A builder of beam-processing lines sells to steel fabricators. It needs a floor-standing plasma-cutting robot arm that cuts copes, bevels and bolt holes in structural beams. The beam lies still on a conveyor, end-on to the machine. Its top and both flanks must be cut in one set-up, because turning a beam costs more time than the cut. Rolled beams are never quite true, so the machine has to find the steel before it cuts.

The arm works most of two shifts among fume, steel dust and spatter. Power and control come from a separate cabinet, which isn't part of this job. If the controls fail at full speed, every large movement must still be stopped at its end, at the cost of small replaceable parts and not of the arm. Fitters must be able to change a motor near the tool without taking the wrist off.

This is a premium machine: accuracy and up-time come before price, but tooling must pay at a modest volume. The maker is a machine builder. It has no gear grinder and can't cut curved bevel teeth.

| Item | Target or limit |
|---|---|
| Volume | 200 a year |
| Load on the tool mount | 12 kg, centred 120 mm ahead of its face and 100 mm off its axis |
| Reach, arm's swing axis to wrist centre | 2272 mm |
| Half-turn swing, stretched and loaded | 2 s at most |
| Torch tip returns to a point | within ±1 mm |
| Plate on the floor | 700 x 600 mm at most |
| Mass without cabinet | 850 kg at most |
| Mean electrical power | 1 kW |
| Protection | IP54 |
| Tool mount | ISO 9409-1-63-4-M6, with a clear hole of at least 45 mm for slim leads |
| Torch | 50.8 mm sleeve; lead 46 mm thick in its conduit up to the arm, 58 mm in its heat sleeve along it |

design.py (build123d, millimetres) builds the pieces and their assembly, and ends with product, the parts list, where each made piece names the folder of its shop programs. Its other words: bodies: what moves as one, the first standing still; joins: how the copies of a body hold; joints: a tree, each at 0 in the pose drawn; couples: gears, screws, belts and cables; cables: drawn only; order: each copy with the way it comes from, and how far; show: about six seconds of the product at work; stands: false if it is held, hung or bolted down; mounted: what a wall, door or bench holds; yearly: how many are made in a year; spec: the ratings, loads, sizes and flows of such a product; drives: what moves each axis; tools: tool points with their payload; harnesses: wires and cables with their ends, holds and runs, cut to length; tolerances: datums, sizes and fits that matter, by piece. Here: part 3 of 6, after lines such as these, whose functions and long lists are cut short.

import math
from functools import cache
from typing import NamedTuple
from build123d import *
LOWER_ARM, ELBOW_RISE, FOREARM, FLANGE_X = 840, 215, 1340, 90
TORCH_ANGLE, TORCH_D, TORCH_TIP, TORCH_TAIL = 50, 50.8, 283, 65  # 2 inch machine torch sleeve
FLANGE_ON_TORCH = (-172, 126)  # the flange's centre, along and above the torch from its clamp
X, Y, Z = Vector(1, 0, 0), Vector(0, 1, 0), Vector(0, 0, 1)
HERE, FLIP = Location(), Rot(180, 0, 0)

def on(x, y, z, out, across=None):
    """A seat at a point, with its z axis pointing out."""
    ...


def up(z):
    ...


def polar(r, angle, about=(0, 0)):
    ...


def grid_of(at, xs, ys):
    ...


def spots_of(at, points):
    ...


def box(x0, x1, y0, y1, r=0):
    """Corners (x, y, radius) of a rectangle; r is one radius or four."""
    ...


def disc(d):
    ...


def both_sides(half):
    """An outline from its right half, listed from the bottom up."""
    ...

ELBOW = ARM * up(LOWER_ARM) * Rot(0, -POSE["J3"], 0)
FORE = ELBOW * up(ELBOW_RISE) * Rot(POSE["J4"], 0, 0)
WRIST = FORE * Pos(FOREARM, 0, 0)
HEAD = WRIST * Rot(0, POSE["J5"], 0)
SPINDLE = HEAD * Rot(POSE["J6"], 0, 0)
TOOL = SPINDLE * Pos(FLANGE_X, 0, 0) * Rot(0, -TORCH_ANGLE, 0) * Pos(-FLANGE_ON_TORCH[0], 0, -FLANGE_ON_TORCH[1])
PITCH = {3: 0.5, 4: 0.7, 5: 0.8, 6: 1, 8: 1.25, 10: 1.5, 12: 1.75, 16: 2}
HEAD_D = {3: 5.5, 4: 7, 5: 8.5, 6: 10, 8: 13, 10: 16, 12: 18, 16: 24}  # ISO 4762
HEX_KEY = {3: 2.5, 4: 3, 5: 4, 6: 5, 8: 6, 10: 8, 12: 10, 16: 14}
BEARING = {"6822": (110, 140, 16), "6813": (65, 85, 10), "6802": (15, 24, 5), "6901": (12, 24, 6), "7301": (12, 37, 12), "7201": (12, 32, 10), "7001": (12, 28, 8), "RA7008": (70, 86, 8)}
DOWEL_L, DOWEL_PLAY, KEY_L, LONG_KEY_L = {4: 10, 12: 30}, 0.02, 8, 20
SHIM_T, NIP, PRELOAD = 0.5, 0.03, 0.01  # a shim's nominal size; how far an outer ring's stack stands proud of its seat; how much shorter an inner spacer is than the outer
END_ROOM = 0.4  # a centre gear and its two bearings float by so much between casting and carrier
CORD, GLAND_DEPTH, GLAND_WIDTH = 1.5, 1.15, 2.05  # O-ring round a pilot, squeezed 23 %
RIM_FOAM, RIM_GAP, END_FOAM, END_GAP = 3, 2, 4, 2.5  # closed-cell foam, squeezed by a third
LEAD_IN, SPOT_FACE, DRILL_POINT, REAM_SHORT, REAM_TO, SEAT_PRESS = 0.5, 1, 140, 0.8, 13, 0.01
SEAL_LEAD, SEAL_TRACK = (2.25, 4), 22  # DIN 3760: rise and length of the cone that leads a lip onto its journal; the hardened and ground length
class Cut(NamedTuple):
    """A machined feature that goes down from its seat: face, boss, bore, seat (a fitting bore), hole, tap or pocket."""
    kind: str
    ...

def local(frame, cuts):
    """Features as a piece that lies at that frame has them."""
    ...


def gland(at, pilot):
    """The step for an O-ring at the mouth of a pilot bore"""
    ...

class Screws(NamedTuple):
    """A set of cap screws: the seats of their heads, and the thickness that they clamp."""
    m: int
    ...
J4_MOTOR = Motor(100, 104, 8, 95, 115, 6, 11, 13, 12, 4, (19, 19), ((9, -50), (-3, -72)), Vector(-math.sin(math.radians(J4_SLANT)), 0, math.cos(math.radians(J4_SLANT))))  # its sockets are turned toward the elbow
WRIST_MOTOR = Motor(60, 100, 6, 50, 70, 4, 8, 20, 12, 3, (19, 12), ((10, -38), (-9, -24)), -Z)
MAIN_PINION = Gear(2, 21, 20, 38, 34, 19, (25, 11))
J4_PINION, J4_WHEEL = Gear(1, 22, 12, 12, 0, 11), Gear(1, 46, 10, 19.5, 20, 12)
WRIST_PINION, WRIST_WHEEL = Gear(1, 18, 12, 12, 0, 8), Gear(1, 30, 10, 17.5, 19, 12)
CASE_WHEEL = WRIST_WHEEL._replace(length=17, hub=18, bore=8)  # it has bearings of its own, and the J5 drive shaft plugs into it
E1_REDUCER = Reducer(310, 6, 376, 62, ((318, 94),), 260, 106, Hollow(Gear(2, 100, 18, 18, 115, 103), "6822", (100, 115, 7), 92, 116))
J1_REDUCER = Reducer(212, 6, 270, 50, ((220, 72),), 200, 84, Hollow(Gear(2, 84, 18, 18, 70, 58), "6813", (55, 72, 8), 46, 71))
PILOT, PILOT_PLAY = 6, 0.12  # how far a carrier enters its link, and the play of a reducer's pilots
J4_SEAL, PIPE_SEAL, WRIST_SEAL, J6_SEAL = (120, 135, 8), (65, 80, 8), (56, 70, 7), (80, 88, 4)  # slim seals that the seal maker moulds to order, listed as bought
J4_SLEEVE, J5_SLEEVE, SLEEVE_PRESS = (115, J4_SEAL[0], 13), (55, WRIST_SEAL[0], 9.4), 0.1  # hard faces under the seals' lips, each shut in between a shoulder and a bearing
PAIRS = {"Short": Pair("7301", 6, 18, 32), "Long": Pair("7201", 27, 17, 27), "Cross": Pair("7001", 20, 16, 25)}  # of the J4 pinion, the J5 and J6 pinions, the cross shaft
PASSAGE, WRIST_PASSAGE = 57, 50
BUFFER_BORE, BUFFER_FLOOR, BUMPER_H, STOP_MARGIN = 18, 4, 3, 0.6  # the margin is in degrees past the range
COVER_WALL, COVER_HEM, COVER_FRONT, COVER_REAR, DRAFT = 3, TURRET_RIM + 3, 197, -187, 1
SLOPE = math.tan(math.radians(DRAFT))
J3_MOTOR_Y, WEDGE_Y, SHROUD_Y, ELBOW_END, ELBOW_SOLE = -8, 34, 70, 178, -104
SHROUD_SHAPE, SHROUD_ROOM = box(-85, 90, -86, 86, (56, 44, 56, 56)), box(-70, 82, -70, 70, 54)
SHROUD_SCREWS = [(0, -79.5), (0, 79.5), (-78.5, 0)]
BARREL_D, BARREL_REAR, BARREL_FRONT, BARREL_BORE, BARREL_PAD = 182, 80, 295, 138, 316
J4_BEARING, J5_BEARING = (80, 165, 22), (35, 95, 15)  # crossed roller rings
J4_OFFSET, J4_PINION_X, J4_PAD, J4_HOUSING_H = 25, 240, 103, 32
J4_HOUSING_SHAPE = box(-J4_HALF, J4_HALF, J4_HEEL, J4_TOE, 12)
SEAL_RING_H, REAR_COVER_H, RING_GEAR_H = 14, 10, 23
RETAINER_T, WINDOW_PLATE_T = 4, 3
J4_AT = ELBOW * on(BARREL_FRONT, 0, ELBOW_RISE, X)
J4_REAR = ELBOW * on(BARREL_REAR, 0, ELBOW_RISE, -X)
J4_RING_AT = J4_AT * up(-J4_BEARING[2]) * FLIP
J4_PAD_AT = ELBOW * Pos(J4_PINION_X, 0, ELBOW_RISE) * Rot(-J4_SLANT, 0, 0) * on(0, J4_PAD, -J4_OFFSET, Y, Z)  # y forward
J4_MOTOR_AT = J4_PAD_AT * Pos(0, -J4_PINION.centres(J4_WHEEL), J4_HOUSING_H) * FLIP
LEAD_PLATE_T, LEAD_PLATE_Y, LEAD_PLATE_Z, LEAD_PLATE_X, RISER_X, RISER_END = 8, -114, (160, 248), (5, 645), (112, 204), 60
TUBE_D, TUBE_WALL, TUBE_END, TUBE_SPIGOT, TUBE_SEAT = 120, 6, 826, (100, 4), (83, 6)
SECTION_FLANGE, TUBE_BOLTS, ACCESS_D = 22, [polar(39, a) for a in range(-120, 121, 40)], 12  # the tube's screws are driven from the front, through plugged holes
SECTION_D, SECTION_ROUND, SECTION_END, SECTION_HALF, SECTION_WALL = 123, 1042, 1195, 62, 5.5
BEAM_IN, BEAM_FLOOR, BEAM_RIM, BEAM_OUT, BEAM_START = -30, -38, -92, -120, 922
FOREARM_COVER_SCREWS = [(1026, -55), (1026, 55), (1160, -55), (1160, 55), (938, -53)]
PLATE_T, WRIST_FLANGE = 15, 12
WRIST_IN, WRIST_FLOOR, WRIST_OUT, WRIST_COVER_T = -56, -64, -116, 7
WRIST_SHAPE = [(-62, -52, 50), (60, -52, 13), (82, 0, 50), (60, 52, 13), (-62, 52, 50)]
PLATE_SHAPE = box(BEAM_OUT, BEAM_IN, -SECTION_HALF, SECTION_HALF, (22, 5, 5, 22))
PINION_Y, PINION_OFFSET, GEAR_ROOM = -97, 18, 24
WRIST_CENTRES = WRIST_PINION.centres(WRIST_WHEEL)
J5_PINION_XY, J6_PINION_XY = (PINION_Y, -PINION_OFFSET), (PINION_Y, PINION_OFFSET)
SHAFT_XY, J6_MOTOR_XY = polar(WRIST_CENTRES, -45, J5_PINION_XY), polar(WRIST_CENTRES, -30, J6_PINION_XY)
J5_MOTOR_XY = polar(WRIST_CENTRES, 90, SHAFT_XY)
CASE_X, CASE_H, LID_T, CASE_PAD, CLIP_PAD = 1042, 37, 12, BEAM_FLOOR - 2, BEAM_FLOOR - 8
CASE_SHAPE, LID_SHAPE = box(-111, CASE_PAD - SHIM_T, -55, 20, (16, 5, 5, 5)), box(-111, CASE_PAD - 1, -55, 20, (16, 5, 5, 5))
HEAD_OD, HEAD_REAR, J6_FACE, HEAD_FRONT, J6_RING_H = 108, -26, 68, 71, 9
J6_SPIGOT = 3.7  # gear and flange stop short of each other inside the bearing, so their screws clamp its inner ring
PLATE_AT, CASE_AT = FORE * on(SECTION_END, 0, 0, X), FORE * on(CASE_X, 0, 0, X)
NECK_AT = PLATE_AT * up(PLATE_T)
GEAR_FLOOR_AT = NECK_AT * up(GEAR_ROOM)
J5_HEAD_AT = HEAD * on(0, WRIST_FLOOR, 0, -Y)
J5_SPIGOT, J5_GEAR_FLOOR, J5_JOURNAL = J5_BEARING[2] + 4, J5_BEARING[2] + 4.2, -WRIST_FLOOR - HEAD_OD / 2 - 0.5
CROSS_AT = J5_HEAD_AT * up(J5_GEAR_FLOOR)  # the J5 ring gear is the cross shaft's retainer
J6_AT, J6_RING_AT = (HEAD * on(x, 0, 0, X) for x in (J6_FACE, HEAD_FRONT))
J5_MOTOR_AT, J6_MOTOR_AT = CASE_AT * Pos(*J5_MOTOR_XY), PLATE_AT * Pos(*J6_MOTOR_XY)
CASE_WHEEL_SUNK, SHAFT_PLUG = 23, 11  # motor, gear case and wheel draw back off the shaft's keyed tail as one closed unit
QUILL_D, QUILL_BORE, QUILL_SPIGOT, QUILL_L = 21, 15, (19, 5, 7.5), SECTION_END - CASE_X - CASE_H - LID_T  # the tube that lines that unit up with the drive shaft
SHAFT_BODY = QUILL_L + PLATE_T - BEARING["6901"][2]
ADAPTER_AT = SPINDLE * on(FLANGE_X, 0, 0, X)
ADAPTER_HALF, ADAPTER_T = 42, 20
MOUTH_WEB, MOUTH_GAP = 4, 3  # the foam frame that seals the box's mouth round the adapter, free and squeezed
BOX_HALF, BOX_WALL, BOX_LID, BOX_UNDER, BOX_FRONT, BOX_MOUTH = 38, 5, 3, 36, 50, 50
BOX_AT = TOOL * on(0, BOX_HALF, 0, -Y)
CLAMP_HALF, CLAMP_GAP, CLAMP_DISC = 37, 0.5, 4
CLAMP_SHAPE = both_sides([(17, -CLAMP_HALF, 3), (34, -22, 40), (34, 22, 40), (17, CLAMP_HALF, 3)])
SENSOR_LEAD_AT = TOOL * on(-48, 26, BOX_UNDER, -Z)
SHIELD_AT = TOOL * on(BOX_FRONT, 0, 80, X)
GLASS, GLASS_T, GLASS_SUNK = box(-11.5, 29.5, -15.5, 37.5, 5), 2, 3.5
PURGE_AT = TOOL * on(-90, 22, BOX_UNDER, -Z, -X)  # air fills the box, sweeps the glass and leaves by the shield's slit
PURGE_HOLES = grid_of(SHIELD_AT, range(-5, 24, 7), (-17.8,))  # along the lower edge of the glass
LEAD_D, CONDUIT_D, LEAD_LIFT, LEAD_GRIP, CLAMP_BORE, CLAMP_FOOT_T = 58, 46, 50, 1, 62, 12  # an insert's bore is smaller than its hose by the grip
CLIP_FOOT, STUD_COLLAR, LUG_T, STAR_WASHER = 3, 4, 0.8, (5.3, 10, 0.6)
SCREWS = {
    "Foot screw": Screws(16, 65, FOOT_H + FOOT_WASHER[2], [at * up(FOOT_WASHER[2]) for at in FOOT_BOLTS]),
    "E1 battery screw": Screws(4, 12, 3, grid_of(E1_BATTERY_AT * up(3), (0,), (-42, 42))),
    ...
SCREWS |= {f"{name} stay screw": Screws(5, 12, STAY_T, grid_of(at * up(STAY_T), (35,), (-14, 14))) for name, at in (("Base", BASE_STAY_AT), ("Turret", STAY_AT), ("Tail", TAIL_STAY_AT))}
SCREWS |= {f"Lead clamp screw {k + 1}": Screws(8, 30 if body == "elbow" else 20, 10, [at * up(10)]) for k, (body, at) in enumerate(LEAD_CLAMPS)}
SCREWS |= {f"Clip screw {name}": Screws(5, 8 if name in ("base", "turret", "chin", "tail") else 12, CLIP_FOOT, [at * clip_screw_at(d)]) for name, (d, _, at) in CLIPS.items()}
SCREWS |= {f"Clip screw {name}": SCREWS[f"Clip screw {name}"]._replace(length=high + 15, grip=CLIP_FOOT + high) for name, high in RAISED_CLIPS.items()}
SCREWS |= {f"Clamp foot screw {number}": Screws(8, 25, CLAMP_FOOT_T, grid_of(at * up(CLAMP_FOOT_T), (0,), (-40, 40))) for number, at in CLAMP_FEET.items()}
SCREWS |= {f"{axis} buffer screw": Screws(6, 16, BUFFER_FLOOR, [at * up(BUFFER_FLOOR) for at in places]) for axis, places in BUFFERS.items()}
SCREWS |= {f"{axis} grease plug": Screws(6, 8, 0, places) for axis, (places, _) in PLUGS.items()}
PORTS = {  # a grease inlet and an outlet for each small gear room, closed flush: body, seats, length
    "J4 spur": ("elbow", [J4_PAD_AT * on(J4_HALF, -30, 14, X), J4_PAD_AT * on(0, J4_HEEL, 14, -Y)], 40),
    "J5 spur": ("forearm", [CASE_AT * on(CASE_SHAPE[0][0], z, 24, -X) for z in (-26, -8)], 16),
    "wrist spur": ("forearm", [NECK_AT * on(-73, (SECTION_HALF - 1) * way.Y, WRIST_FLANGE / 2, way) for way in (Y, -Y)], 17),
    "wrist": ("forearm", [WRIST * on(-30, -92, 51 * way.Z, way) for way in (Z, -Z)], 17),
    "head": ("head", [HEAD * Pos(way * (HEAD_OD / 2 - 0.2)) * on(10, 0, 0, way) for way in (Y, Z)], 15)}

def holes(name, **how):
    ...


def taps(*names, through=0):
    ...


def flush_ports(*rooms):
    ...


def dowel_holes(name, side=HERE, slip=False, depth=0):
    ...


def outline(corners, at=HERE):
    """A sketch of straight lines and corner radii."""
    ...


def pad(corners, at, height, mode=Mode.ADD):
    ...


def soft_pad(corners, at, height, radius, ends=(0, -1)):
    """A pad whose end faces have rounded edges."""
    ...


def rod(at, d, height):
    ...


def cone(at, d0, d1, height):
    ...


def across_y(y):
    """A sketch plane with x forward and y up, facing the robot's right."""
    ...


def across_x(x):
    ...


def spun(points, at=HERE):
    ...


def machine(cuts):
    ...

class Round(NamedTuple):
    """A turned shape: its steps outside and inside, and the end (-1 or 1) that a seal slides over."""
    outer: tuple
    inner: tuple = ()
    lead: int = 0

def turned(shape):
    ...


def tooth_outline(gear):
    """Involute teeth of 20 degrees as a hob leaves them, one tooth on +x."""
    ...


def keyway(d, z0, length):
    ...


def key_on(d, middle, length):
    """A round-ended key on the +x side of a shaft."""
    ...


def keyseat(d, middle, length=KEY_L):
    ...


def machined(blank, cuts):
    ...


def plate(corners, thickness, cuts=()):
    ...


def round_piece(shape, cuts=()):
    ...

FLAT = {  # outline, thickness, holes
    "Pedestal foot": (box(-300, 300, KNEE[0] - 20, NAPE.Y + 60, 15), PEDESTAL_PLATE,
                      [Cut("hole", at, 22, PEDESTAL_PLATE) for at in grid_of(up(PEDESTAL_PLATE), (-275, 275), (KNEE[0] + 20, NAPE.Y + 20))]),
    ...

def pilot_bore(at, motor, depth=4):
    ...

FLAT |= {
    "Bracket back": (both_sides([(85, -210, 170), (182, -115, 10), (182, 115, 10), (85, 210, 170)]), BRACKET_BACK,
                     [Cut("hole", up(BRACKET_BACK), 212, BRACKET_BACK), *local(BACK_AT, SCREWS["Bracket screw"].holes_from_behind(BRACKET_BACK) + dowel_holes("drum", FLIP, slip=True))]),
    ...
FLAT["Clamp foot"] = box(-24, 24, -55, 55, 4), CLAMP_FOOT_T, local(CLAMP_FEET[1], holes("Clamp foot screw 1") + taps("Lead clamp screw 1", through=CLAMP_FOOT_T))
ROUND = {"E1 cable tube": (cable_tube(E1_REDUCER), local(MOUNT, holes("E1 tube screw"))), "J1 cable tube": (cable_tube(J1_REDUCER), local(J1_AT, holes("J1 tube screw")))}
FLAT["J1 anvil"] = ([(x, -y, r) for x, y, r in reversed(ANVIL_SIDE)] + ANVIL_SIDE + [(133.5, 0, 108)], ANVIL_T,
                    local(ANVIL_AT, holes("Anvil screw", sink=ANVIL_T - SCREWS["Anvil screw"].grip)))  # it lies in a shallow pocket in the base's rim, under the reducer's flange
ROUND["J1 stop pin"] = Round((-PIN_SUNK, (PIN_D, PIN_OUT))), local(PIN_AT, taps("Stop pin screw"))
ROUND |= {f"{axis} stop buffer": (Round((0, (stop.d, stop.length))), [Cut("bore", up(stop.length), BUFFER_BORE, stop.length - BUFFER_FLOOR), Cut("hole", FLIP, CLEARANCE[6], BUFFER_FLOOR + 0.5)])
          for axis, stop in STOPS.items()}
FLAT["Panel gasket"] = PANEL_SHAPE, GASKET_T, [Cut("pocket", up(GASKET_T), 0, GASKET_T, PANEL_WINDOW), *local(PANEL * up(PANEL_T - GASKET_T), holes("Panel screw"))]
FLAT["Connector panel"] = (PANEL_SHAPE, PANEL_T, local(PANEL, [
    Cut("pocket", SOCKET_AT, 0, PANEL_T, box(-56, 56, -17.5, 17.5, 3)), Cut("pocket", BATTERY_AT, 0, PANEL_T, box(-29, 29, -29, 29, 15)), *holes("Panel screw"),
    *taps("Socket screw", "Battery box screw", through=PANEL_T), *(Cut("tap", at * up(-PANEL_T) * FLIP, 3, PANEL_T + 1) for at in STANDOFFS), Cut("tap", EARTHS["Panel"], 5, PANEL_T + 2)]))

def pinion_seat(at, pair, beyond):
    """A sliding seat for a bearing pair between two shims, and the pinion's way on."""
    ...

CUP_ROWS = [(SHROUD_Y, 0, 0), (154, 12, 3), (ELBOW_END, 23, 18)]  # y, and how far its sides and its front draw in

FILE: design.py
def elbow_cup(wall=0):
    (x0, z0, _), _, (x1, z1, _), _ = SHROUD_SHAPE
    with BuildPart() as cup:
        loft([outline(box(x0 + side + wall, x1 - front - wall, z0 + side + wall, z1 - side - wall, tuple(r - wall - side * 0.8 for *_, r in SHROUD_SHAPE)), across_y(y - wall * k / 2))
              for k, (y, side, front) in enumerate(CUP_ROWS)], ruled=True)
        fillet([e for e in cup.edges() if e.bounding_box().size.Y < 1 and e.center().Y > SHROUD_Y + 1], 10 - wall)
        for x, z in SHROUD_SCREWS:  # a well for each screw
            well = on(x, SHROUD_Y + COVER_WALL - wall, z, Y, Vector(x, 0, z).normalized())
            loft([outline(box(-r, 20, -r, r, (r, 0, 0, r)), well * up(h)) for h in (0, 110) for r in [5 + wall + h * SLOPE]], mode=Mode.SUBTRACT)
    return cup.part


def make_elbow_cover():
    with BuildPart() as cover:
        add(elbow_cup())
        add(elbow_cup(COVER_WALL), mode=Mode.SUBTRACT)
        for z in range(-36, 37, 18):  # vents
            pad(box(-30, 42, z - 3, z + 3, 3), across_y(ELBOW_END), 8, Mode.SUBTRACT)
        machine(local(ELBOW, holes("Elbow cover screw")))
    return cover.part

BLOCK = {"J4 drive housing": (J4_HOUSING_SHAPE, J4_HOUSING_H, [Cut("pocket", FLIP, 0, 25.5, box(-26.5, 26.5, -26.5, 49, (12, 12, 24, 24))), *local(J4_PAD_AT, [
    *pilot_bore(J4_MOTOR_AT, J4_MOTOR), Cut("bore", J4_MOTOR_AT * FLIP, 28, 10), *holes("J4 housing screw", sink=9), *holes("J4 motor screw", skip=J4_MOTOR.flange), *dowel_holes("J4", FLIP, slip=True),
    *flush_ports("J4 spur")])])}
PIPE_END = BARREL_FRONT - J4_BEARING[2] - BARREL_REAR + REAR_COVER_H - 1
ROUND |= {
    "J4 seal ring": (Round((0, (172, SEAL_RING_H)), (0, (J4_SEAL[1], 11), (TUBE_D + 3, SEAL_RING_H))), local(J4_AT, holes("J4 bearing screw", sink=6, thick=8))),
    "Rear cover": (Round((-5, (BARREL_BORE + 1.95, 0), (176, REAR_COVER_H)), (-5, (PIPE_SEAL[1], 3), (PIPE_SEAL[0] + 2, REAR_COVER_H))),
                   local(J4_REAR, holes("Rear cover screw", sink=6) + taps("Tail stay screw"))),
    "Guide pipe": (Round((6, (69.96, 12), (109, 15), (PIPE_SEAL[0] + 0.5, PIPE_END - SEAL_TRACK), (PIPE_SEAL[0], PIPE_END)), (6, (PASSAGE, PIPE_END)), 1),
                   local(J4_RING_AT, holes("J4 gear screw", thick=3))),
}


def make_j4_drive_housing():
    return plate(*BLOCK["J4 drive housing"])


def make_j4_seal_ring():
    return round_piece(*ROUND["J4 seal ring"])


def make_rear_cover():
    return round_piece(*ROUND["Rear cover"])


def make_guide_pipe():
    return round_piece(*ROUND["Guide pipe"])


LEAD_PLATE_HOLES = local(ELBOW, holes("Lead plate screw") + taps("Plate blanking screw") + [cut for k in (4, 5) for cut in holes(f"Lead clamp screw {k}", skip=10, thick=LEAD_PLATE_T)])


def lead_plate_shape(top):
    (x0, x1), (z0, z1) = LEAD_PLATE_X, LEAD_PLATE_Z
    return [(x0, z0, 5), (x1, z0, 5), (x1, z1, 12), (RISER_X[1], z1, 10), (RISER_X[1], top, 0), (RISER_X[0], top, 0), (RISER_X[0], z1, 10), (x0, z1, 12)]


def make_lead_plate():
    t, y = LEAD_PLATE_T, LEAD_PLATE_Y
    with BuildPart() as carrier:
        pad(lead_plate_shape(BARREL_PAD - 4 * t), across_y(y), t)
        pad([(y, BARREL_PAD - 4 * t, 0), (y, BARREL_PAD, 2 * t), (RISER_END, BARREL_PAD, 0), (RISER_END, BARREL_PAD + t, 0), (y - t, BARREL_PAD + t, 3 * t), (y - t, BARREL_PAD - 4 * t, 0)],
            across_x(RISER_X[0]), RISER_X[1] - RISER_X[0])
        machine(LEAD_PLATE_HOLES)
    return carrier.part


# ---------------------------------------------------------------- forearm
TUBE_L, JOURNAL_D = TUBE_END - BARREL_FRONT, J4_SLEEVE[0] + SLEEVE_PRESS


@cache
def tube_casting():
    r, end = TUBE_D / 2, TUBE_L + TUBE_SPIGOT[1]
    with BuildPart() as casting:
        revolve(outline([(0, 0, 0), (JOURNAL_D / 2, 0, 0), (JOURNAL_D / 2, SEAL_RING_H, 0), (r, SEAL_RING_H, 0), (r, TUBE_L, 0),
                         (TUBE_SPIGOT[0] / 2 - 0.02, TUBE_L, 0), (TUBE_SPIGOT[0] / 2 - 0.02, end, 0), (0, end, 0)], across_y(0)), Axis.Z)
        revolve(outline(box(0, r - TUBE_WALL, 24, end - 14, (0, 8, 8, 0)), across_y(0)), Axis.Z, mode=Mode.SUBTRACT)
    return casting.part


TUBE_FRONT = up(TUBE_L + TUBE_SPIGOT[1])
TUBE_CUTS = [Cut("face", FLIP, TUBE_D + 4), Cut("boss", FLIP, JOURNAL_D, SEAL_RING_H), Cut("seat", FLIP, *TUBE_SEAT), Cut("bore", FLIP, 81, 29), Cut("face", TUBE_FRONT, TUBE_D + 4),
             Cut("boss", TUBE_FRONT, TUBE_SPIGOT[0] - 0.04, TUBE_SPIGOT[1]), Cut("bore", TUBE_FRONT, PASSAGE, 19),
             *local(J4_AT, taps("J4 gear screw") + taps("Tube screw", through=14) + dowel_holes("tube"))]


def make_forearm_tube():
    return machined(tube_casting(), TUBE_CUTS)


ROUND["Centring ring"] = Round((-10, (J4_BEARING[0] - 0.02, 0), (TUBE_SEAT[0] - 0.02, TUBE_SEAT[1] - 0.1)), (-10, (72, TUBE_SEAT[1] - 0.1))), []  # from the tube to its bearing


def make_centring_ring():
    return round_piece(*ROUND["Centring ring"])


FRONT_HOLES = [(across_x(SECTION_ROUND), PASSAGE), *((at, ACCESS_D) for at in spots_of(across_x(SECTION_ROUND), TUBE_BOLTS))]
ROOM_HALF, ROOM_BOSS = SECTION_HALF - SECTION_WALL, SECTION_HALF - 13
ROOM_SIDE = [(1015, ROOM_HALF, 3), (1021, ROOM_BOSS, 4), (1031, ROOM_BOSS, 4), (1037, ROOM_HALF, 3), (1145, ROOM_HALF, 3), (1154, ROOM_BOSS, 4), (SECTION_END, ROOM_BOSS, 0)]
MOTOR_ROOM = [*reversed(ROOM_SIDE), (BEAM_START + 6, ROOM_HALF, 8), (BEAM_START + 6, -44, 4), (943, -44, 4), (949, -ROOM_HALF, 3), *((x, -z, r) for x, z, r in ROOM_SIDE)]


@cache
def section_casting():
    r, h, w = SECTION_D / 2, SECTION_HALF, SECTION_WALL
    with BuildPart() as casting:
        revolve(outline([(TUBE_END, 0, 0), (SECTION_ROUND, 0, 0), (SECTION_ROUND, r, 18), (TUBE_END, r, 0)]), Axis.X)
        loft([outline(box(-48, -14, -32, 32, (14, 6, 6, 14)), across_x(860)), outline(box(BEAM_RIM, -4, -h, h, (8, 3, 3, 8)), across_x(BEAM_START))])
        pad([(BEAM_START, BEAM_RIM, 0), (SECTION_END, BEAM_RIM, 0), (SECTION_END, BEAM_IN, 0), (SECTION_ROUND + 4, BEAM_IN, 0), (SECTION_ROUND - 24, -4, 0), (BEAM_START, -4, 0)], up(-h), 2 * h)
        revolve(outline(box(TUBE_END + SECTION_FLANGE, SECTION_ROUND - 8, 0, r - w, (0, 0, 12, 6))), Axis.X, mode=Mode.SUBTRACT)
        pad(MOTOR_ROOM, across_y(BEAM_FLOOR), 60, Mode.SUBTRACT)
        pad(box(1135, 1175, 40, ROOM_HALF, 1.5), across_y(BEAM_FLOOR), 40, Mode.SUBTRACT)  # for J6's power socket
        loft([outline(box(-42, -16, -26, 26, 10), across_x(872)), outline(box(BEAM_RIM + 8, -20, -42, h - 9, 10), across_x(BEAM_START + 8))], mode=Mode.SUBTRACT)
        pad(box(CASE_X - 5, CASE_X + 13, 25, h - 3, 3), across_y(BEAM_FLOOR + 1), BEAM_FLOOR + 1 - CLIP_PAD)
        pad(box(CASE_X + 6, CASE_X + 28, -38, 12, 5), across_y(BEAM_FLOOR + 1), BEAM_FLOOR + 1 - CASE_PAD)
        add([rod(at * up(-12), d, 16) for at, d in FRONT_HOLES], mode=Mode.SUBTRACT)
        add(cone(on(1045, -55, -h, Z), 12, 10, 1.5), mode=Mode.SUBTRACT)
    return casting.part


SECTION_REAR = on(TUBE_END, 0, 0, -X)
SECTION_CUTS = [Cut("face", SECTION_REAR, SECTION_D + 4), Cut("seat", SECTION_REAR, TUBE_SPIGOT[0], TUBE_SPIGOT[1] + 0.5), Cut("bore", SECTION_REAR, PASSAGE, 27), Cut("face", across_x(SECTION_END)),
                Cut("face", on(CASE_X, CASE_PAD, 0, -Y), corners=box(0, 34, -44, 18, 11)), Cut("face", across_y(BEAM_RIM)),
                *local(FORE, SCREWS["Tube screw"].holes_from_behind(SECTION_FLANGE - TUBE_SPIGOT[1] - 0.5) + dowel_holes("tube", up(0.5) * FLIP, slip=True)
                       + dowel_holes("section") + holes("Gear case screw", sink=SPOT_FACE) + taps("Wrist screw", "Forearm cover screw", "Clip screw fore"))]


def make_motor_section():
    return machined(section_casting(), SECTION_CUTS)


def forearm_tray(wall=0):
    rim = BEAM_RIM - RIM_GAP
    half, out, lean = SECTION_HALF - wall, BEAM_OUT + wall, (rim - BEAM_OUT - wall) * 2 * SLOPE
    rear, front = BEAM_START + wall, SECTION_END - END_GAP - wall
    with BuildPart() as tray:
        pad([(out, lean - half, 20 - wall), (rim, -half, 0), (rim, half, 0), (out, half - lean, 20 - wall)], across_x(BEAM_START), SECTION_END - BEAM_START)
        pad([(rear + lean, out, 14 - wall), (front - lean / 2, out, 4 - wall), (front, rim, 0), (rear, rim, 0)], up(-SECTION_HALF), 2 * SECTION_HALF, Mode.INTERSECT)
        for x, z in FOREARM_COVER_SCREWS:  # a well for each screw
            well = on(x, rim - COVER_WALL + wall, z, -Y, X if z > 0 else -X)
            loft([outline(box(-r, r, -r, 20, (r, r, 0, 0)), well * up(h)) for h in (0, 30) for r in [4.5 + wall + 2 * h * SLOPE]], mode=Mode.SUBTRACT)
    return tray.part


def cover_arch(foot):
    """The cover's front wall arches over the J6 motor's flange, and seals against the motor plate"""
    return [(foot, -47, 0), (BEAM_OUT + 10, -45, 6), (BEAM_OUT + 10, 45, 6), (foot, 47, 0)]


COVER_COLLARS = spots_of(across_y(BEAM_RIM), FOREARM_COVER_SCREWS)  # they stand on the rim and set the gasket's squeeze


def make_forearm_cover():
    with BuildPart() as cover:
        add(forearm_tray())
        add(forearm_tray(COVER_WALL), mode=Mode.SUBTRACT)
        pad(cover_arch(BEAM_RIM), across_x(SECTION_END - 10), 10, Mode.SUBTRACT)
        add([cone(at, 7.4, 7.6, RIM_GAP) for at in COVER_COLLARS])
        machine(local(FORE, holes("Forearm cover screw")))
    return cover.part


END_FOOT = BEAM_RIM - RIM_FOAM
FLAT |= {"Forearm rim gasket": (MOTOR_ROOM + [(SECTION_END, -SECTION_HALF, 0), (BEAM_START, -SECTION_HALF, 1), (BEAM_START, SECTION_HALF, 1), (SECTION_END, SECTION_HALF, 0)], RIM_FOAM,
                                [Cut("hole", at, 7.6, RIM_FOAM) for at in spots_of(up(RIM_FOAM), FOREARM_COVER_SCREWS)]),
         "Forearm end gasket": (cover_arch(END_FOOT) + [(END_FOOT, SECTION_HALF, 0), (BEAM_OUT, SECTION_HALF, 22), (BEAM_OUT, -SECTION_HALF, 22), (END_FOOT, -SECTION_HALF, 0)], END_FOAM, [])}


def make_forearm_rim_gasket():
    return plate(*FLAT["Forearm rim gasket"])


def make_forearm_end_gasket():
    return plate(*FLAT["Forearm end gasket"])


SHAFT_NECK = QUILL_L + WRIST_MOTOR.shoulder
SHAFT_NOSE, SHAFT_JOURNAL, WHEEL_JOURNAL = SHAFT_NECK + WRIST_PINION.length - 0.5, 12.01, 15.01  # 12 m5, 15 m5
SHAFT_KEYS = -SHAFT_PLUG / 2, SHAFT_NECK + 5.5
ROUND["J5 drive shaft"] = Round((-SHAFT_PLUG, (7.98, 0.5), (14, SHAFT_BODY), (SHAFT_JOURNAL, SHAFT_NECK), (7.99, SHAFT_NOSE))), [
    Cut("tap", up(SHAFT_NOSE), 3, 8.5), *(keyseat(8, z) for z in SHAFT_KEYS)]
ROUND["Shaft tube"] = Round((-QUILL_SPIGOT[1], (QUILL_SPIGOT[0] - 0.02, 0), (QUILL_D, QUILL_L), (QUILL_SPIGOT[0] + 0.04, QUILL_L + QUILL_SPIGOT[2]))), [
    Cut("hole", up(QUILL_L + QUILL_SPIGOT[2]), QUILL_BORE, QUILL_L + sum(QUILL_SPIGOT[1:]))]
LID_AT, SHAFT_SEAT = CASE_AT * up(CASE_H), BEARING["6901"][1] - SEAT_PRESS
WHEEL_SEAT, WHEEL_BEARING_W, WHEEL_MOUTH = BEARING["6802"][1] + 0.01, BEARING["6802"][2], LID_AT * Pos(*SHAFT_XY)
CASE_WHEEL_BLANK = Round((0, (WHEEL_JOURNAL, WHEEL_BEARING_W), (CASE_WHEEL.hub, CASE_WHEEL.length - CASE_WHEEL.face), (CASE_WHEEL.module * (CASE_WHEEL.teeth + 2), CASE_WHEEL.length),
                          (CASE_WHEEL.hub, CASE_WHEEL_SUNK), (WHEEL_JOURNAL, CASE_WHEEL_SUNK + WHEEL_BEARING_W), (14, CASE_WHEEL_SUNK + LID_T)), (0, (CASE_WHEEL.bore, CASE_WHEEL_SUNK + LID_T)))
CASE_SHIM_AT = FORE * on(CASE_X + 17, CASE_PAD, 0, -Y)
FLAT["Gear case shim"] = box(-11, 11, -38, 12, 5), SHIM_T, local(CASE_SHIM_AT, holes("Gear case screw"))  # picked to fill the gap, so that the screws don't strain the tube
BLOCK |= {
    "Motor plate": (PLATE_SHAPE, PLATE_T, local(PLATE_AT, [
        *pilot_bore(J6_MOTOR_AT, WRIST_MOTOR), Cut("bore", J6_MOTOR_AT * up(PLATE_T), 22, PLATE_T), Cut("seat", NECK_AT * Pos(*SHAFT_XY), SHAFT_SEAT, BEARING["6901"][2]),
        Cut("seat", NECK_AT * Pos(*SHAFT_XY), QUILL_SPIGOT[0], PLATE_T + 0.5), *holes("Wrist screw", skip=WRIST_FLANGE), *holes("Motor plate screw"), *taps("J6 motor screw", "Shaft bearing screw"),
        *dowel_holes("plate", slip=True), *dowel_holes("section", FLIP, slip=True)])),
    "J5 gear case": (CASE_SHAPE, CASE_H, local(CASE_AT, [
        Cut("pocket", WHEEL_MOUTH, 0, CASE_WHEEL_SUNK - WHEEL_BEARING_W, box(-17.5, 17.5, -17.5, WRIST_CENTRES + 14, 17)), Cut("seat", WHEEL_MOUTH * up(WHEEL_BEARING_W - CASE_WHEEL_SUNK), WHEEL_SEAT, WHEEL_BEARING_W),
        Cut("bore", WHEEL_MOUTH, 20, CASE_WHEEL_SUNK + 1.5), *pilot_bore(J5_MOTOR_AT, WRIST_MOTOR), Cut("bore", J5_MOTOR_AT * FLIP, 21, 20),
        Cut("pocket", CASE_AT * FLIP, 0, 10, box(-120, -32, 44, 62, 7)),  # this step passes the cover's screw boss as the unit draws back
        *holes("J5 motor screw", skip=WRIST_MOTOR.flange), *taps("Gear case screw"), *dowel_holes("case", slip=True), *flush_ports("J5 spur")])),
    "J5 gear lid": (LID_SHAPE, LID_T, local(LID_AT, [Cut("seat", WHEEL_MOUTH * FLIP, WHEEL_SEAT, WHEEL_BEARING_W + 0.2), Cut("seat", WHEEL_MOUTH * FLIP, QUILL_SPIGOT[0], LID_T + 0.5),
                                                     Cut("bore", LID_AT * Pos(*J5_MOTOR_XY) * FLIP, 8, 2), *taps("J5 motor screw"), *dowel_holes("case", FLIP)])),
}


def make_j5_drive_shaft():
    return round_piece(*ROUND["J5 drive shaft"])


def make_shaft_tube():
    return round_piece(*ROUND["Shaft tube"])


def make_gear_case_shim():
    return plate(*FLAT["Gear case shim"])


def make_motor_plate():
    return plate(*BLOCK["Motor plate"])


def make_j5_gear_case():
    return plate(*BLOCK["J5 gear case"])


def make_j5_gear_lid():
    return plate(*BLOCK["J5 gear lid"])


# ---------------------------------------------------------------- wrist
BAND_H = 6  # a flat band runs along the neck, and flares to the cover
WRIST_ROWS = [(-130, 20, -118, 51, -104, 62, -36, -30, 55), (-104, 20, -116.5, 48, -100, 59, -52, -43, 50), (-80, 22, -112, 44, -97, 55.5, -64, -54, 46),
              (-50, 36, -113, 46, -99, 52.5, -69, -59, 44), (-14, 46, -115, 49, -101, 51.5, -70, -60, 44)]  # x, the band's half width, the bevel's y and z, the top's outer y, z and inner y, the inside's y and z
WRIST_HUB_ROWS = [(WRIST_OUT - 3, 0, 0), (-108, 0, 0), (-68, 16, 0), (WRIST_IN, 22, 5)]  # y, and how far the nose and the other edges draw in


def wrist_neck(x, band, bevel_y, bevel_z, outer, top, inner, inside_y, inside_z):
    half = [(WRIST_OUT - BAND_H, band, 3), (bevel_y, bevel_z, 12), (outer, top, 12), (inner, top, 6), (inside_y, inside_z, 6)]
    return outline(half + [(y, -z, r) for y, z, r in reversed(half)], across_x(x))


def wrist_hub(y, nose, edge):
    return outline([(x - nose if x > 0 else x + edge, z - math.copysign(edge, z) * bool(z), r + nose * (r < 20) - edge) for x, z, r in WRIST_SHAPE], across_y(y))


@cache
def wrist_casting():
    with BuildPart() as casting:
        loft([wrist_neck(*row) for row in WRIST_ROWS])
        for at in SCREWS["Wrist screw"].places:  # each screw lies in a flute that runs out along the neck
            seat = WRIST.inverse() * at
            pad(box(-4.4, 4.4, -4.4, 12, (4.4, 4.4, 0, 0)), seat * Rot(0, 0, 180 * (seat.position.Z < 0)), 100, Mode.SUBTRACT)
        pad(box(-1, 1, -60, 60), on(WRIST_ROWS[0][0] + 22, WRIST_OUT - BAND_H + 1, 0, -Y), 2, Mode.SUBTRACT)  # the seam across the band
        loft([wrist_hub(*row) for row in WRIST_HUB_ROWS], ruled=True)
        pad(WRIST_SHAPE, across_y(WRIST_OUT - 3), BAND_H, Mode.SUBTRACT)
    return casting.part


WRIST_LID_AT = WRIST * across_y(WRIST_OUT)
WRIST_GEAR_ROOMS = local(WRIST, [Cut("pocket", NECK_AT * FLIP, 0, GEAR_ROOM, box(PINION_Y - 18, -62, -46.5, 46.5, 10)),
                                 *(cut for xy in (J5_PINION_XY, J6_PINION_XY) for cut in pinion_seat(GEAR_FLOOR_AT * Pos(*xy) * FLIP, PAIRS["Long"], 23))])
WRIST_CUTS = local(WRIST, [
    Cut("pocket", WRIST_LID_AT * up(BAND_H), 0, BAND_H, box(-63, 84, -54, 54, (51, 12, 12, 51))),
    Cut("seat", WRIST_LID_AT, J5_BEARING[1], WRIST_FLOOR - WRIST_OUT), Cut("seat", WRIST_LID_AT, WRIST_SEAL[1], WRIST_IN - WRIST_OUT + 7),
    Cut("face", WRIST * on(0, WRIST_IN, 0, Y), 146), Cut("face", NECK_AT * FLIP), *flush_ports("wrist", "wrist spur"), *dowel_holes("plate", FLIP),
    *SCREWS["Wrist screw"].holes_from_behind(WRIST_FLANGE), *taps("Motor plate screw", "Wrist retainer screw", "Wrist cover screw"), *taps("J5 bearing screw", through=WRIST_IN - WRIST_FLOOR)]) + WRIST_GEAR_ROOMS


def make_wrist_housing():
    return machined(wrist_casting(), WRIST_CUTS)


COVER_BEVEL = 4
BLOCK["Wrist cover"] = WRIST_SHAPE, WRIST_COVER_T, [Cut("bore", FLIP, 90, 3), *local(WRIST_LID_AT, holes("Wrist cover screw", sink=4))]


def make_wrist_cover():
    with BuildPart() as cover:
        pad(WRIST_SHAPE, HERE, WRIST_COVER_T)
        chamfer(cover.faces().sort_by(Axis.Z)[-1].edges(), COVER_BEVEL)
        machine(BLOCK["Wrist cover"][2])
    return cover.part


HEAD_WAIST, HEAD_COLLAR = 47, 58  # the radius of the waist, and where the collar before it begins
YOKE_ROWS = [(-54.5, -30, 42, 34), (-46, -30, 43, 42), (-26, -28, 43, 52), (0, -20, 42, 54), (18, -6, 38, 47), (28, 6, 32, 34)]  # the yoke flows from the J5 hub round the waist: y, rear, front, half height


@cache
def head_casting():
    r, rear = HEAD_OD / 2, HEAD_REAR - 6
    with BuildPart() as casting:
        revolve(outline([(rear, 0, 0), (HEAD_FRONT, 0, 0), (HEAD_FRONT, r, 0), (HEAD_COLLAR, r, 2), (HEAD_COLLAR - 4, HEAD_WAIST, 3), (rear + 10, HEAD_WAIST, 14), (rear, HEAD_WAIST - 6, 0)]), Axis.X)
        loft([outline(box(x0, x1, -half, half, min(half, (x1 - x0) / 2) - 1), across_y(y)) for y, x0, x1, half in YOKE_ROWS])
        for turn in (54, 126, 234, 306):  # ribs carry the collar's screws
            add(soft_pad(box(26, HEAD_FRONT - 6, -6, 6, 5), Rot(turn - 90, 0, 0) * up(HEAD_WAIST - 4), 10, 3, (-1,)))
        add([cone(HEAD.inverse() * at * FLIP, 13, 20, 10) for at in PORTS["head"][1]])
        add([rod(across_y(-30), J5_SLEEVE[0] + SLEEVE_PRESS, -30 - WRIST_FLOOR), rod(across_y(WRIST_FLOOR), J5_BEARING[0] - 0.02, J5_SPIGOT)])
    return casting.part


HEAD_TOP, HEAD_BACK = J5_HEAD_AT * up(J5_SPIGOT), HEAD * on(HEAD_REAR - 6, 0, 0, -X)
HEAD_CUTS = local(HEAD, [
    Cut("face", J6_RING_AT, HEAD_OD + 4), gland(J6_RING_AT, BEARING["RA7008"][1]), Cut("seat", J6_RING_AT, BEARING["RA7008"][1], HEAD_FRONT - J6_FACE + BEARING["RA7008"][2]),
    Cut("bore", J6_RING_AT, 80, 89), Cut("face", HEAD_BACK, HEAD_OD), Cut("seat", HEAD_BACK, *WRIST_SEAL[1:]),
    Cut("bore", HEAD_BACK, 60, 22), Cut("face", HEAD_TOP, 44), Cut("boss", HEAD_TOP, J5_BEARING[0] - 0.02, J5_SPIGOT), Cut("boss", J5_HEAD_AT, J5_SLEEVE[0] + SLEEVE_PRESS, J5_JOURNAL),
    *pinion_seat(CROSS_AT, PAIRS["Cross"], 11), *flush_ports("head"), *taps("J5 gear screw", "J6 ring screw")])


def make_wrist_head():
    return machined(head_casting(), HEAD_CUTS)


FLANGE_AT, FLANGE_H = SPINDLE * on(J6_FACE, 0, 0, X), FLANGE_X - J6_FACE
RING_NOSE = J6_FACE - HEAD_FRONT - NIP  # the seal ring's spigot is faced to suit its bearing, and nips the outer ring
FLANGE_PIN = ADAPTER_AT * Pos(0, 31.5)
ROUND |= {
    "J6 seal ring": (Round((RING_NOSE, (BEARING["RA7008"][1] - 0.05, 0), (HEAD_OD, J6_RING_H)), (RING_NOSE, (81, J6_RING_H - J6_SEAL[2]), (J6_SEAL[1], J6_RING_H))),
                     local(J6_RING_AT, holes("J6 ring screw", sink=3.5))),
    "Tool flange": (Round((-J6_SPIGOT, (69.98, 0), (75, 4), (J6_SEAL[0], FLANGE_H)), (-J6_SPIGOT, (WRIST_PASSAGE, FLANGE_H))),  # the rim runs to the face; a fitting sleeve leads the seal's lip on
                    local(FLANGE_AT, [*holes("Flange screw", sink=9), *taps("Adapter screw"), Cut("seat", FLANGE_PIN, 6, 7)])),
}
for name, pair in PAIRS.items():
    ROUND[f"{name} spacer"] = Round((0, (pair.shoulder, pair.gap - PRELOAD)), (0, (12.1, pair.gap - PRELOAD))), []
    ROUND[f"{name} outer spacer"] = Round((0, (BEARING[pair.bearing][1] - 0.1, pair.gap)), (0, (pair.rim - 2, pair.gap))), []


def make_j6_seal_ring():
    return round_piece(*ROUND["J6 seal ring"])


def make_tool_flange():
    return round_piece(*ROUND["Tool flange"])


def make_short_spacer():
    return round_piece(*ROUND["Short spacer"])


def make_long_spacer():
    return round_piece(*ROUND["Long spacer"])


def make_cross_spacer():
    return round_piece(*ROUND["Cross spacer"])


def make_short_outer_spacer():
    return round_piece(*ROUND["Short outer spacer"])


def make_long_outer_spacer():
    return round_piece(*ROUND["Long outer spacer"])


def make_cross_outer_spacer():
    return round_piece(*ROUND["Cross outer spacer"])


# ---------------------------------------------------------------- spur gears
def gear_blank(gear, grinding=0):
    tip, bore = gear.module * (gear.teeth + 2), gear.bore - 2 * grinding
    outer = (0, (gear.hub, gear.length - gear.face), (tip, gear.length)) if gear.hub else (0, (tip, gear.length))
    return Round(outer, (0, (bore, gear.length - gear.recess[1]), (gear.recess[0], gear.length)) if gear.recess else (0, (bore, gear.length)))


def spur_gear(gear, blank=None):
    blank = blank or gear_blank(gear)
    with BuildPart() as gaps:
        add(rod(up(gear.length - gear.face), gear.module * (gear.teeth + 4), gear.face))
        extrude(tooth_outline(gear), gear.length, dir=Z, mode=Mode.SUBTRACT)
    with BuildPart() as wheel:
        turned(blank)
        add(gaps.part, mode=Mode.SUBTRACT)
        keyway(gear.bore, 0, blank.outer[-1][1])
    return wheel.part


def make_main_pinion():
    return spur_gear(MAIN_PINION)


def make_j4_motor_pinion():
    return spur_gear(J4_PINION)


def make_j4_wheel():
    return spur_gear(J4_WHEEL)


def make_wrist_pinion():
    return spur_gear(WRIST_PINION)


def make_wrist_wheel():
    return spur_gear(WRIST_WHEEL)


def make_j5_case_wheel():
    return spur_gear(CASE_WHEEL, CASE_WHEEL_BLANK)


# ---------------------------------------------------------------- tool
def from_flange(along, aside, r=0):
    """A corner of the sensor box, measured from the tool flange."""
    return (*polar(aside, 90 - TORCH_ANGLE, polar(along, -TORCH_ANGLE, FLANGE_ON_TORCH)), r)


BOX_HEEL = (from_flange(0, -BOX_MOUTH)[1] - BOX_UNDER) / math.sin(math.radians(TORCH_ANGLE))
BOX_SHAPE = [from_flange(1, BOX_MOUTH, 2), from_flange(1, -BOX_MOUTH, 2), from_flange(BOX_HEEL, -BOX_MOUTH, 14), (BOX_FRONT, BOX_UNDER, 3), (BOX_FRONT, 128, 14), (26, 152, 14), from_flange(20, BOX_MOUTH + 6, 20)]
BOX_ROOM = [from_flange(-16, ADAPTER_HALF, 9), from_flange(-16, -ADAPTER_HALF, 9), from_flange(BOX_HEEL - 9, -ADAPTER_HALF, 12), (44, BOX_UNDER + 12, 9), (44, 122, 9), (22, 137, 9), from_flange(ADAPTER_T + 6, ADAPTER_HALF, 9)]
BOX_ROOM[2] = (BOX_ROOM[2][0], BOX_UNDER + 12, 12)
SADDLE_AT, JAW_AT = TOOL * up(CLAMP_GAP), TOOL * on(0, 0, -CLAMP_GAP, -Z)
TORCH_BED = Cut("bore", TOOL * on(35, 0, 0, X), TORCH_D, 70)

NOTCHES = [Cut("pocket", up(BOX_UNDER - CLAMP_GAP) * Rot(0, 0, turn), 0, 8, box(-5, 5, CLAMP_HALF - 5, CLAMP_HALF + 8, 3.5)) for turn in (0, 180)]
PLUG_HALF = 6
ROUND["Centring plug"] = Round((-PLUG_HALF, (WRIST_PASSAGE - 0.02, 0), (WRIST_PASSAGE + 0.05, PLUG_HALF)), (-PLUG_HALF, (40, PLUG_HALF))), []  # the adapter's spigot


def box_mouth(inset, r=0):
    return box(inset - BOX_HALF, BOX_HALF - BOX_WALL - inset, inset - ADAPTER_HALF, ADAPTER_HALF - inset, r)


MOUTH_REBATES = [Cut("pocket", ADAPTER_AT * Pos(x, y, ADAPTER_T) * Rot(0, 0, 90 * k), 0, END_FOAM, box(-12, 90, -14, 0, 6)) for k, (x, y, _) in enumerate(box_mouth(MOUTH_GAP))]
BLOCK |= {
    "Tool adapter": (box(-BOX_HALF, BOX_HALF - BOX_WALL, 0.3 - ADAPTER_HALF, ADAPTER_HALF - 0.3, 3), ADAPTER_T, local(ADAPTER_AT, [
        Cut("seat", ADAPTER_AT * FLIP, WRIST_PASSAGE, PLUG_HALF), *holes("Adapter screw", sink=9), Cut("seat", FLANGE_PIN * FLIP, 6 + DOWEL_PLAY, 7), *taps("Box screw", "Cheek screw"), *dowel_holes("box"),
        *MOUTH_REBATES])),
    "Sensor box": (BOX_SHAPE, 2 * BOX_HALF, [Cut("pocket", up(2 * BOX_HALF), 0, 2 * BOX_HALF - BOX_WALL, BOX_ROOM), *local(BOX_AT, [
        Cut("pocket", SHIELD_AT, 0, GLASS_SUNK, box(-12, 30, -20, 38, 4.5)), Cut("pocket", SHIELD_AT, 0, 8, box(-8, 26, -12, 34, 7)), *(Cut("hole", at, 3, 7) for at in PURGE_HOLES),
        *holes("Box screw"), *holes("Scanner screw"), *taps("Lid screw", "Shield screw"), *SCREWS["Saddle screw"].holes_from_behind(12), Cut("hole", SENSOR_LEAD_AT, 14, 12), Cut("tap", PURGE_AT, 5, 14),
        *dowel_holes("box", up(BOX_WALL), slip=True), *dowel_holes("scanner", FLIP * up(BOX_WALL)), *dowel_holes("saddle", FLIP, slip=True)])]),
    "Torch saddle": (CLAMP_SHAPE, BOX_UNDER - CLAMP_GAP, NOTCHES + local(SADDLE_AT, [*taps("Saddle screw", "Torch clamp screw"), *dowel_holes("saddle"), TORCH_BED])),
    "Torch cap": (CLAMP_SHAPE, BOX_UNDER - CLAMP_GAP, [Cut("bore", up(BOX_UNDER - CLAMP_GAP), 42, 2), Cut("bore", up(BOX_UNDER - CLAMP_GAP), 18, CLAMP_DISC), *NOTCHES,
                                                       *(Cut("tap", on(0, CLAMP_HALF, z, Y), 3, 6) for z in (10, 21)),
                                                       *local(JAW_AT, [*holes("Torch clamp screw", sink=12.5, thick=23), TORCH_BED])]),
}
BOX_LID_AT = BOX_AT * up(2 * BOX_HALF)
FLAT |= {"Box lid": (BOX_SHAPE, BOX_LID, local(BOX_LID_AT, holes("Lid screw") + holes("Cheek screw"))),
         "Mouth gasket": (box_mouth(MOUTH_GAP - MOUTH_WEB, 2), END_FOAM, [Cut("pocket", up(END_FOAM), 0, END_FOAM, box_mouth(MOUTH_GAP))]),
         "Spatter shield": (box(-36, 36, -42, 42, 3), 2, [Cut("pocket", up(2), 0, 2, box(6, 12, -8, 30, 3)), *local(SHIELD_AT, holes("Shield screw"))])}


def make_tool_adapter():
    return plate(*BLOCK["Tool adapter"])


def make_centring_plug():
    return round_piece(*ROUND["Centring plug"])


def make_sensor_box():
    return plate(*BLOCK["Sensor box"])


def make_box_lid():
    return plate(*FLAT["Box lid"])


def make_mouth_gasket():
    return plate(*FLAT["Mouth gasket"])


def make_spatter_shield():
    return plate(*FLAT["Spatter shield"])


def make_torch_saddle():
    return plate(*BLOCK["Torch saddle"])


def make_torch_cap():
    return plate(*BLOCK["Torch cap"])


# ---------------------------------------------------------------- bearing retainers, and the shims that set the ring gears' backlash
RETAINER_AT, J5_SHIM_AT = GEAR_FLOOR_AT * Pos(PINION_Y, 0) * FLIP, J5_HEAD_AT * up(J5_BEARING[2])
FLAT |= {"J4 retainer": (box(-22.5, 22.5, -22.5, 22.5, 7), RETAINER_T, [Cut("hole", up(RETAINER_T), PAIRS["Short"].rim, RETAINER_T), *local(J4_PAD_AT, holes("J4 retainer screw"))]),
         "Wrist retainer": (both_sides([(6, -45, 4), (17, -24, 10), (17, 24, 10), (6, 45, 4)]), RETAINER_T,
                            [*(Cut("hole", at, PAIRS["Long"].rim - 1, RETAINER_T) for at in grid_of(up(RETAINER_T), (0,), (-PINION_OFFSET, PINION_OFFSET))), *local(RETAINER_AT, holes("Wrist retainer screw"))]),
         "J4 gear shim": (disc(114), SHIM_T, [Cut("hole", up(SHIM_T), J4_BEARING[0] + 0.4, SHIM_T), *local(J4_RING_AT, holes("J4 gear screw"))]),
         "J5 gear shim": (disc(59), SHIM_T, [Cut("hole", up(SHIM_T), J5_BEARING[0] + 0.4, SHIM_T), *local(J5_SHIM_AT, holes("J5 gear screw"))])}


def make_j4_gear_shim():
    return plate(*FLAT["J4 gear shim"])


def make_j5_gear_shim():
    return plate(*FLAT["J5 gear shim"])


def make_j4_retainer():
    return plate(*FLAT["J4 retainer"])


def make_wrist_retainer():
    return plate(*FLAT["Wrist retainer"])


# ---------------------------------------------------------------- bought parts, drawn to their outer sizes
def ring(bore, outside, width):
    with BuildPart() as piece:
        with BuildSketch():
            Circle(outside / 2)
            if bore:
                Circle(bore / 2, mode=Mode.SUBTRACT)
        extrude(amount=width)
    return piece.part


@cache
def make_screw(m, length):
    r, tip = HEAD_D[m] / 2, 0.6 * PITCH[m]
    with BuildPart() as screw:
        add(spun([(0, -length), (m / 2 - tip, -length), (m / 2, tip - length), (m / 2, 0), (r, 0), (r, 0.9 * m), (r - 0.1 * m, m), (0, m)]))
        with BuildSketch(Plane.XY.offset(m)):
            RegularPolygon(HEX_KEY[m] / 2, 6, major_radius=False)
        extrude(amount=-0.55 * m, mode=Mode.SUBTRACT)
    return screw.part


def make_hexagon(flats, height, bore, stud=0):
    with BuildPart() as piece:
        with BuildSketch():
            RegularPolygon(flats / 2, 6, major_radius=False)
        extrude(amount=height)
        add(rod(up(1 if stud else 0), bore, height), mode=Mode.SUBTRACT)
        if stud:
            add(rod(FLIP, bore, stud))
    return piece.part


def make_lock_nut():
    with BuildPart() as nut:
        add([make_hexagon(13, 6.8, 8), spun([(4, 6.8), (6.1, 6.8), (5.2, 9.2), (4, 9.2)])])
    return nut.part


def make_earth_stud():
    with BuildPart() as stud:
        add([make_hexagon(10, STUD_COLLAR, 5), rod(up(-7), 5, STUD_COLLAR + 15)])
    return stud.part


def make_port_plug(m):
    with BuildPart() as plug:
        add(spun([(0, -m), (m / 2 - 0.6, -m), (m / 2, 0.6 - m), (m / 2, 0), (0, 0)]))
        with BuildSketch():
            RegularPolygon(m / 4, 6, major_radius=False)
        extrude(amount=-0.39 * m, mode=Mode.SUBTRACT)
    return plug.part


def make_dowel(d):
    r, c, length = d / 2, d / 10, DOWEL_L[d]
    return spun([(0, 0), (r - c, 0), (r, c), (r, length - c), (r - c, length), (0, length)])


def make_bearing_ring(name, inner):
    bore, outside, width = BEARING[name]
    race, ball = bore + 0.36 * (outside - bore), 0.25 * (outside - bore)
    with BuildPart() as half:
        add(ring(bore, race, width) if inner else ring(race + 0.04, outside, width))
        if name in (E1_REDUCER.hollow.bearing, J1_REDUCER.hollow.bearing):
            with Locations(up(width / 2)):
                Torus(race / 2, ball / 2 if inner else ball / 2 + 0.02, mode=Mode.ADD if inner else Mode.SUBTRACT)
    return half.part


def make_oil_seal(shaft, outside, width):
    r, rim = shaft / 2, outside / 2
    return spun([(r, 0), (rim, 0), (rim, width), (rim - 1.5, width), (rim - 1.5, 2), (r + 2, 2), (r + 2, width - 1), (r, width - 1)])


def make_grommet(bore, depth=12):
    r = bore / 2
    return spun([(r - 1.5, -depth), (r, -depth), (r, 0), (r + 2.5, 0), (r + 2.5, 2.5), (r + 1, 2.5), (r - 0.7, 1.5), (r - 1.5, 0)])


def make_bung(bore, hole=0, lip=0):
    """A rubber cup that closes a bore, or seals it round a bundle."""
    r = bore / 2 + 0.2
    return spun([(hole / 2, -1.5), (r - 2, -1.5), (r - 2, -8), (r - 0.6, -8), (r, -6.5), (r, 0), *([(r + lip, 0), (r + lip, 2), (r - 2, 2), (r - 3, 0)] if lip else []), (hole / 2, 0)])


def make_sealing_plug(bore, hole):
    """A solid rubber plug; its bore squeezes its two ribs by an eighth of the wall, and so closes it on what it seals."""
    r, rib = bore / 2, max((bore - hole) / 16, 0.5)
    ribs = [(r + rib * proud, z + rise) for z in (-10, -5) for proud, rise in ((0, 0), (1, 3), (0, 4))]
    return spun([(hole / 2, -10), *ribs, (r, 0), (r + 2.8, 0), (r + 2.8, 2), (hole / 2, 2)])


def make_dust_cap(bore, outside, height):
    return round_piece(Round((-6, (bore + 0.5, 0), (0.8 * outside, height / 2), (outside, height))))


def make_air_elbow():
    with BuildPart() as elbow:
        add([rod(FLIP, 5, 4), rod(HERE, 9, 9), rod(on(-5, 0, 8, X), 11, 20)])
        add([rod(on(15, 0, 8, -X), 6, 17), rod(up(-4), 2.5, 12)], mode=Mode.SUBTRACT)
    return elbow.part


def make_o_ring(bore, cord):
    return Solid.make_torus((bore + cord) / 2, cord / 2)


def make_key(d, length):
    with BuildPart() as key:
        key_on(d, 0, length)
    return key.part


def make_motor_case(motor):
    h, cap = motor.side / 2, 0.2 * motor.length
    flat = (motor.pcd - HEAD_D[motor.m] - 4) / math.sqrt(2) - h
    octagon = both_sides([(flat, -h, 2), (h, -flat, 2), (h, flat, 2), (flat, h, 2)])
    with BuildPart() as case:
        pad(box(-h, h, -h, h, 0.22 * h), FLIP, motor.flange)
        pad(octagon, up(cap - motor.length), motor.length - cap - motor.flange)
        loft([outline([(x * k, y * k, r) for x, y, r in octagon], up(z - motor.length)) for k, z in ((0.96, cap), (0.94, 0.3 * cap), (0.82, 0))], ruled=True)  # encoder cap
        add(rod(HERE, motor.pilot - 0.02, 3))
        for (x, z), high in zip(motor.mouths, motor.sockets):
            pad(box(-high / 2 - 0.05 * motor.side, high / 2, -high / 2, high / 2, (1, 0.4 * high, 0.4 * high, 1)), on(x, h + high / 2, z, -motor.out, Y), 16)
        add([rod(up(4 - motor.length), motor.shaft + 6.1, motor.length), rod(up(-0.62 * motor.length - 1), 0.58 * motor.side + 1, 0.5 * motor.length + 2)], mode=Mode.SUBTRACT)
        machine(motor.screws(HERE, 0).holes())
    return case.part


def make_motor_rotor(motor):
    end = motor.shoulder + motor.seat - 0.5
    with BuildPart() as rotor:
        turned(Round((4.1 - motor.length, (motor.shaft + 6, -0.62 * motor.length), (0.58 * motor.side, -0.12 * motor.length), (motor.shaft + 6, motor.shoulder), (motor.shaft, end))))
        key_on(motor.shaft, motor.shoulder + motor.seat / 2, motor.seat - 4)
        machine(shaft_end(motor))
    return rotor.part


def shaft_end(motor):
    return [Cut("tap", up(motor.shoulder + motor.seat - 0.5), motor.end_screw, 2.8 * motor.end_screw)]


def make_reducer_case(unit, cuts):
    front = (unit.nose or ((0, unit.flange),))[-1][1]
    with BuildPart() as case:
        turned(Round((-unit.sunk, (unit.pilot - PILOT_PLAY, 0), (unit.flange_d, unit.flange), *unit.nose), (-unit.sunk, (min(unit.carrier - 10, 250), 4 - unit.sunk), (unit.carrier - PILOT_PLAY + 0.07, front))))
        add(spun([(unit.pilot / 2 + r, z) for r, z in ((0.65, 0), (3.35, 0), (3.35, 1.6), (0.65, 1.6))]), mode=Mode.SUBTRACT)
        machine(cuts)
    return case.part


def make_reducer_carrier(unit, cuts, seal):
    start, way = 4.05 - unit.sunk, unit.hollow
    bore = (start, (BEARING[way.bearing][1], 36), (way.relief, 38), (way.pilot, unit.output)) if way else (start, (36, 30 - unit.sunk), (26, unit.output))
    with BuildPart() as carrier:
        turned(Round((start, (unit.carrier - PILOT_PLAY, unit.output)), bore))
        machine(cuts)
        revolve(outline(box(seal / 2 - 0.5, seal / 2 - 0.5 + GLAND_WIDTH, unit.output - GLAND_DEPTH, unit.output), across_y(0)), Axis.Z, mode=Mode.SUBTRACT)
    return carrier.part


def make_centre_gear(way):
    wheel, (journal, outside, width), rear = way.gear, BEARING[way.bearing], END_ROOM - way.floors[0]
    with BuildPart() as gear:
        extrude(tooth_outline(wheel).moved(up(-28)), wheel.face, dir=Z)
        add(rod(up(-30), wheel.bore + 2, 22), mode=Mode.SUBTRACT)
        turned(Round((rear, (journal, rear + width), (wheel.hub, 8), (outside - 2, 33 - width), (wheel.hub, 36 - width), (journal, 36)), (rear, (wheel.bore, 36))))
    return gear.part


INPUT_L = 62


def make_input_gear():
    with BuildPart() as gear:
        turned(Round((0, (34, 30), (24, INPUT_L)), (0, (19, 27), (9, INPUT_L))))
        keyway(19, 0, 27)
    return gear.part


def face_teeth(z, inner, outer, count, way=1):
    """Tooth gaps on a ring gear's face."""
    width = math.pi * inner / count / 2
    for k in range(count):
        yield Solid.extrude(outline([(-width * 0.7, way * 0.1, 0), (0, -way * 1.6 * width, 0), (width * 0.7, way * 0.1, 0)], up(z) * Rot(0, 0, 360 * k / count) * across_x(inner / 2 - 1)),
                            Vector(*polar((outer - inner) / 2 + 3, 360 * k / count + 20)))


def make_ring_gear(shape, cuts, teeth, key=None):
    with BuildPart() as gear:
        turned(shape)
        add(list(face_teeth(*teeth)), mode=Mode.SUBTRACT)
        machine(cuts)
        if key:
            keyway(12, 0, key)
    return gear.part


def make_pinion_shaft(seat, head, hub, key=KEY_L):
    """Its outer bearing begins on z = 0; wheel and nut sit below."""
    with BuildPart() as shaft:
        turned(Round((-hub - 5.5, (10, 0.5 - hub), (12, seat), *head)))
        machine([keyseat(12, key / 2 + 2 - hub, key)])
    return shaft.part


def make_eyebolt(m, eye, outside, collar, shank):
    with BuildPart() as bolt:
        add([rod(FLIP, m, shank), cone(HERE, collar, collar * 0.6, m * 0.75), Solid.make_torus((eye + outside) / 4, (outside - eye) / 4, Plane(on(0, 0, outside / 2 + 1, Y)))])
    return bolt.part


def make_bumper():
    return round_piece(Round((-6, (BUFFER_BORE + 0.4, 0), (BUFFER_BORE + 3, BUMPER_H))))


def make_lead_clamp():
    with BuildPart() as clamp:
        add(spun([(CLAMP_BORE / 2, -13), (43, -13), (45, -10), (45, 10), (43, 13), (CLAMP_BORE / 2, 13)], on(0, 0, LEAD_LIFT, Y)))
        pad(box(-22, 22, -12, 12, 4), HERE, 16)
        for x in (-46, 46):
            add(rod(on(x, -11, LEAD_LIFT, Y), 14, 22))  # hinge and latch
        machine(Screws(8, 20, 10, [up(10)]).holes(sink=90))
    return clamp.part


def make_clamp_insert(hose, fingers):
    """The ring closes it on the hose; its fingers run out on both sides."""
    r, seat = (hose - LEAD_GRIP) / 2, CLAMP_BORE / 2 + 0.3
    with BuildPart() as insert:
        add(spun([(r, -22), (r + 3, -22), (seat + 3, -13), (seat, -13), (seat, 13), (seat + 3, 13), (r + 3, fingers), (r, fingers)]))
        for at in (up(15), FLIP * up(15)):
            add([Solid.extrude(outline(box(r - 1, seat + 5, -1.5, 1.5), at * Rot(0, 0, angle)), Plane(at).z_dir * fingers) for angle in range(10, 360, 30)], mode=Mode.SUBTRACT)
    return insert.part
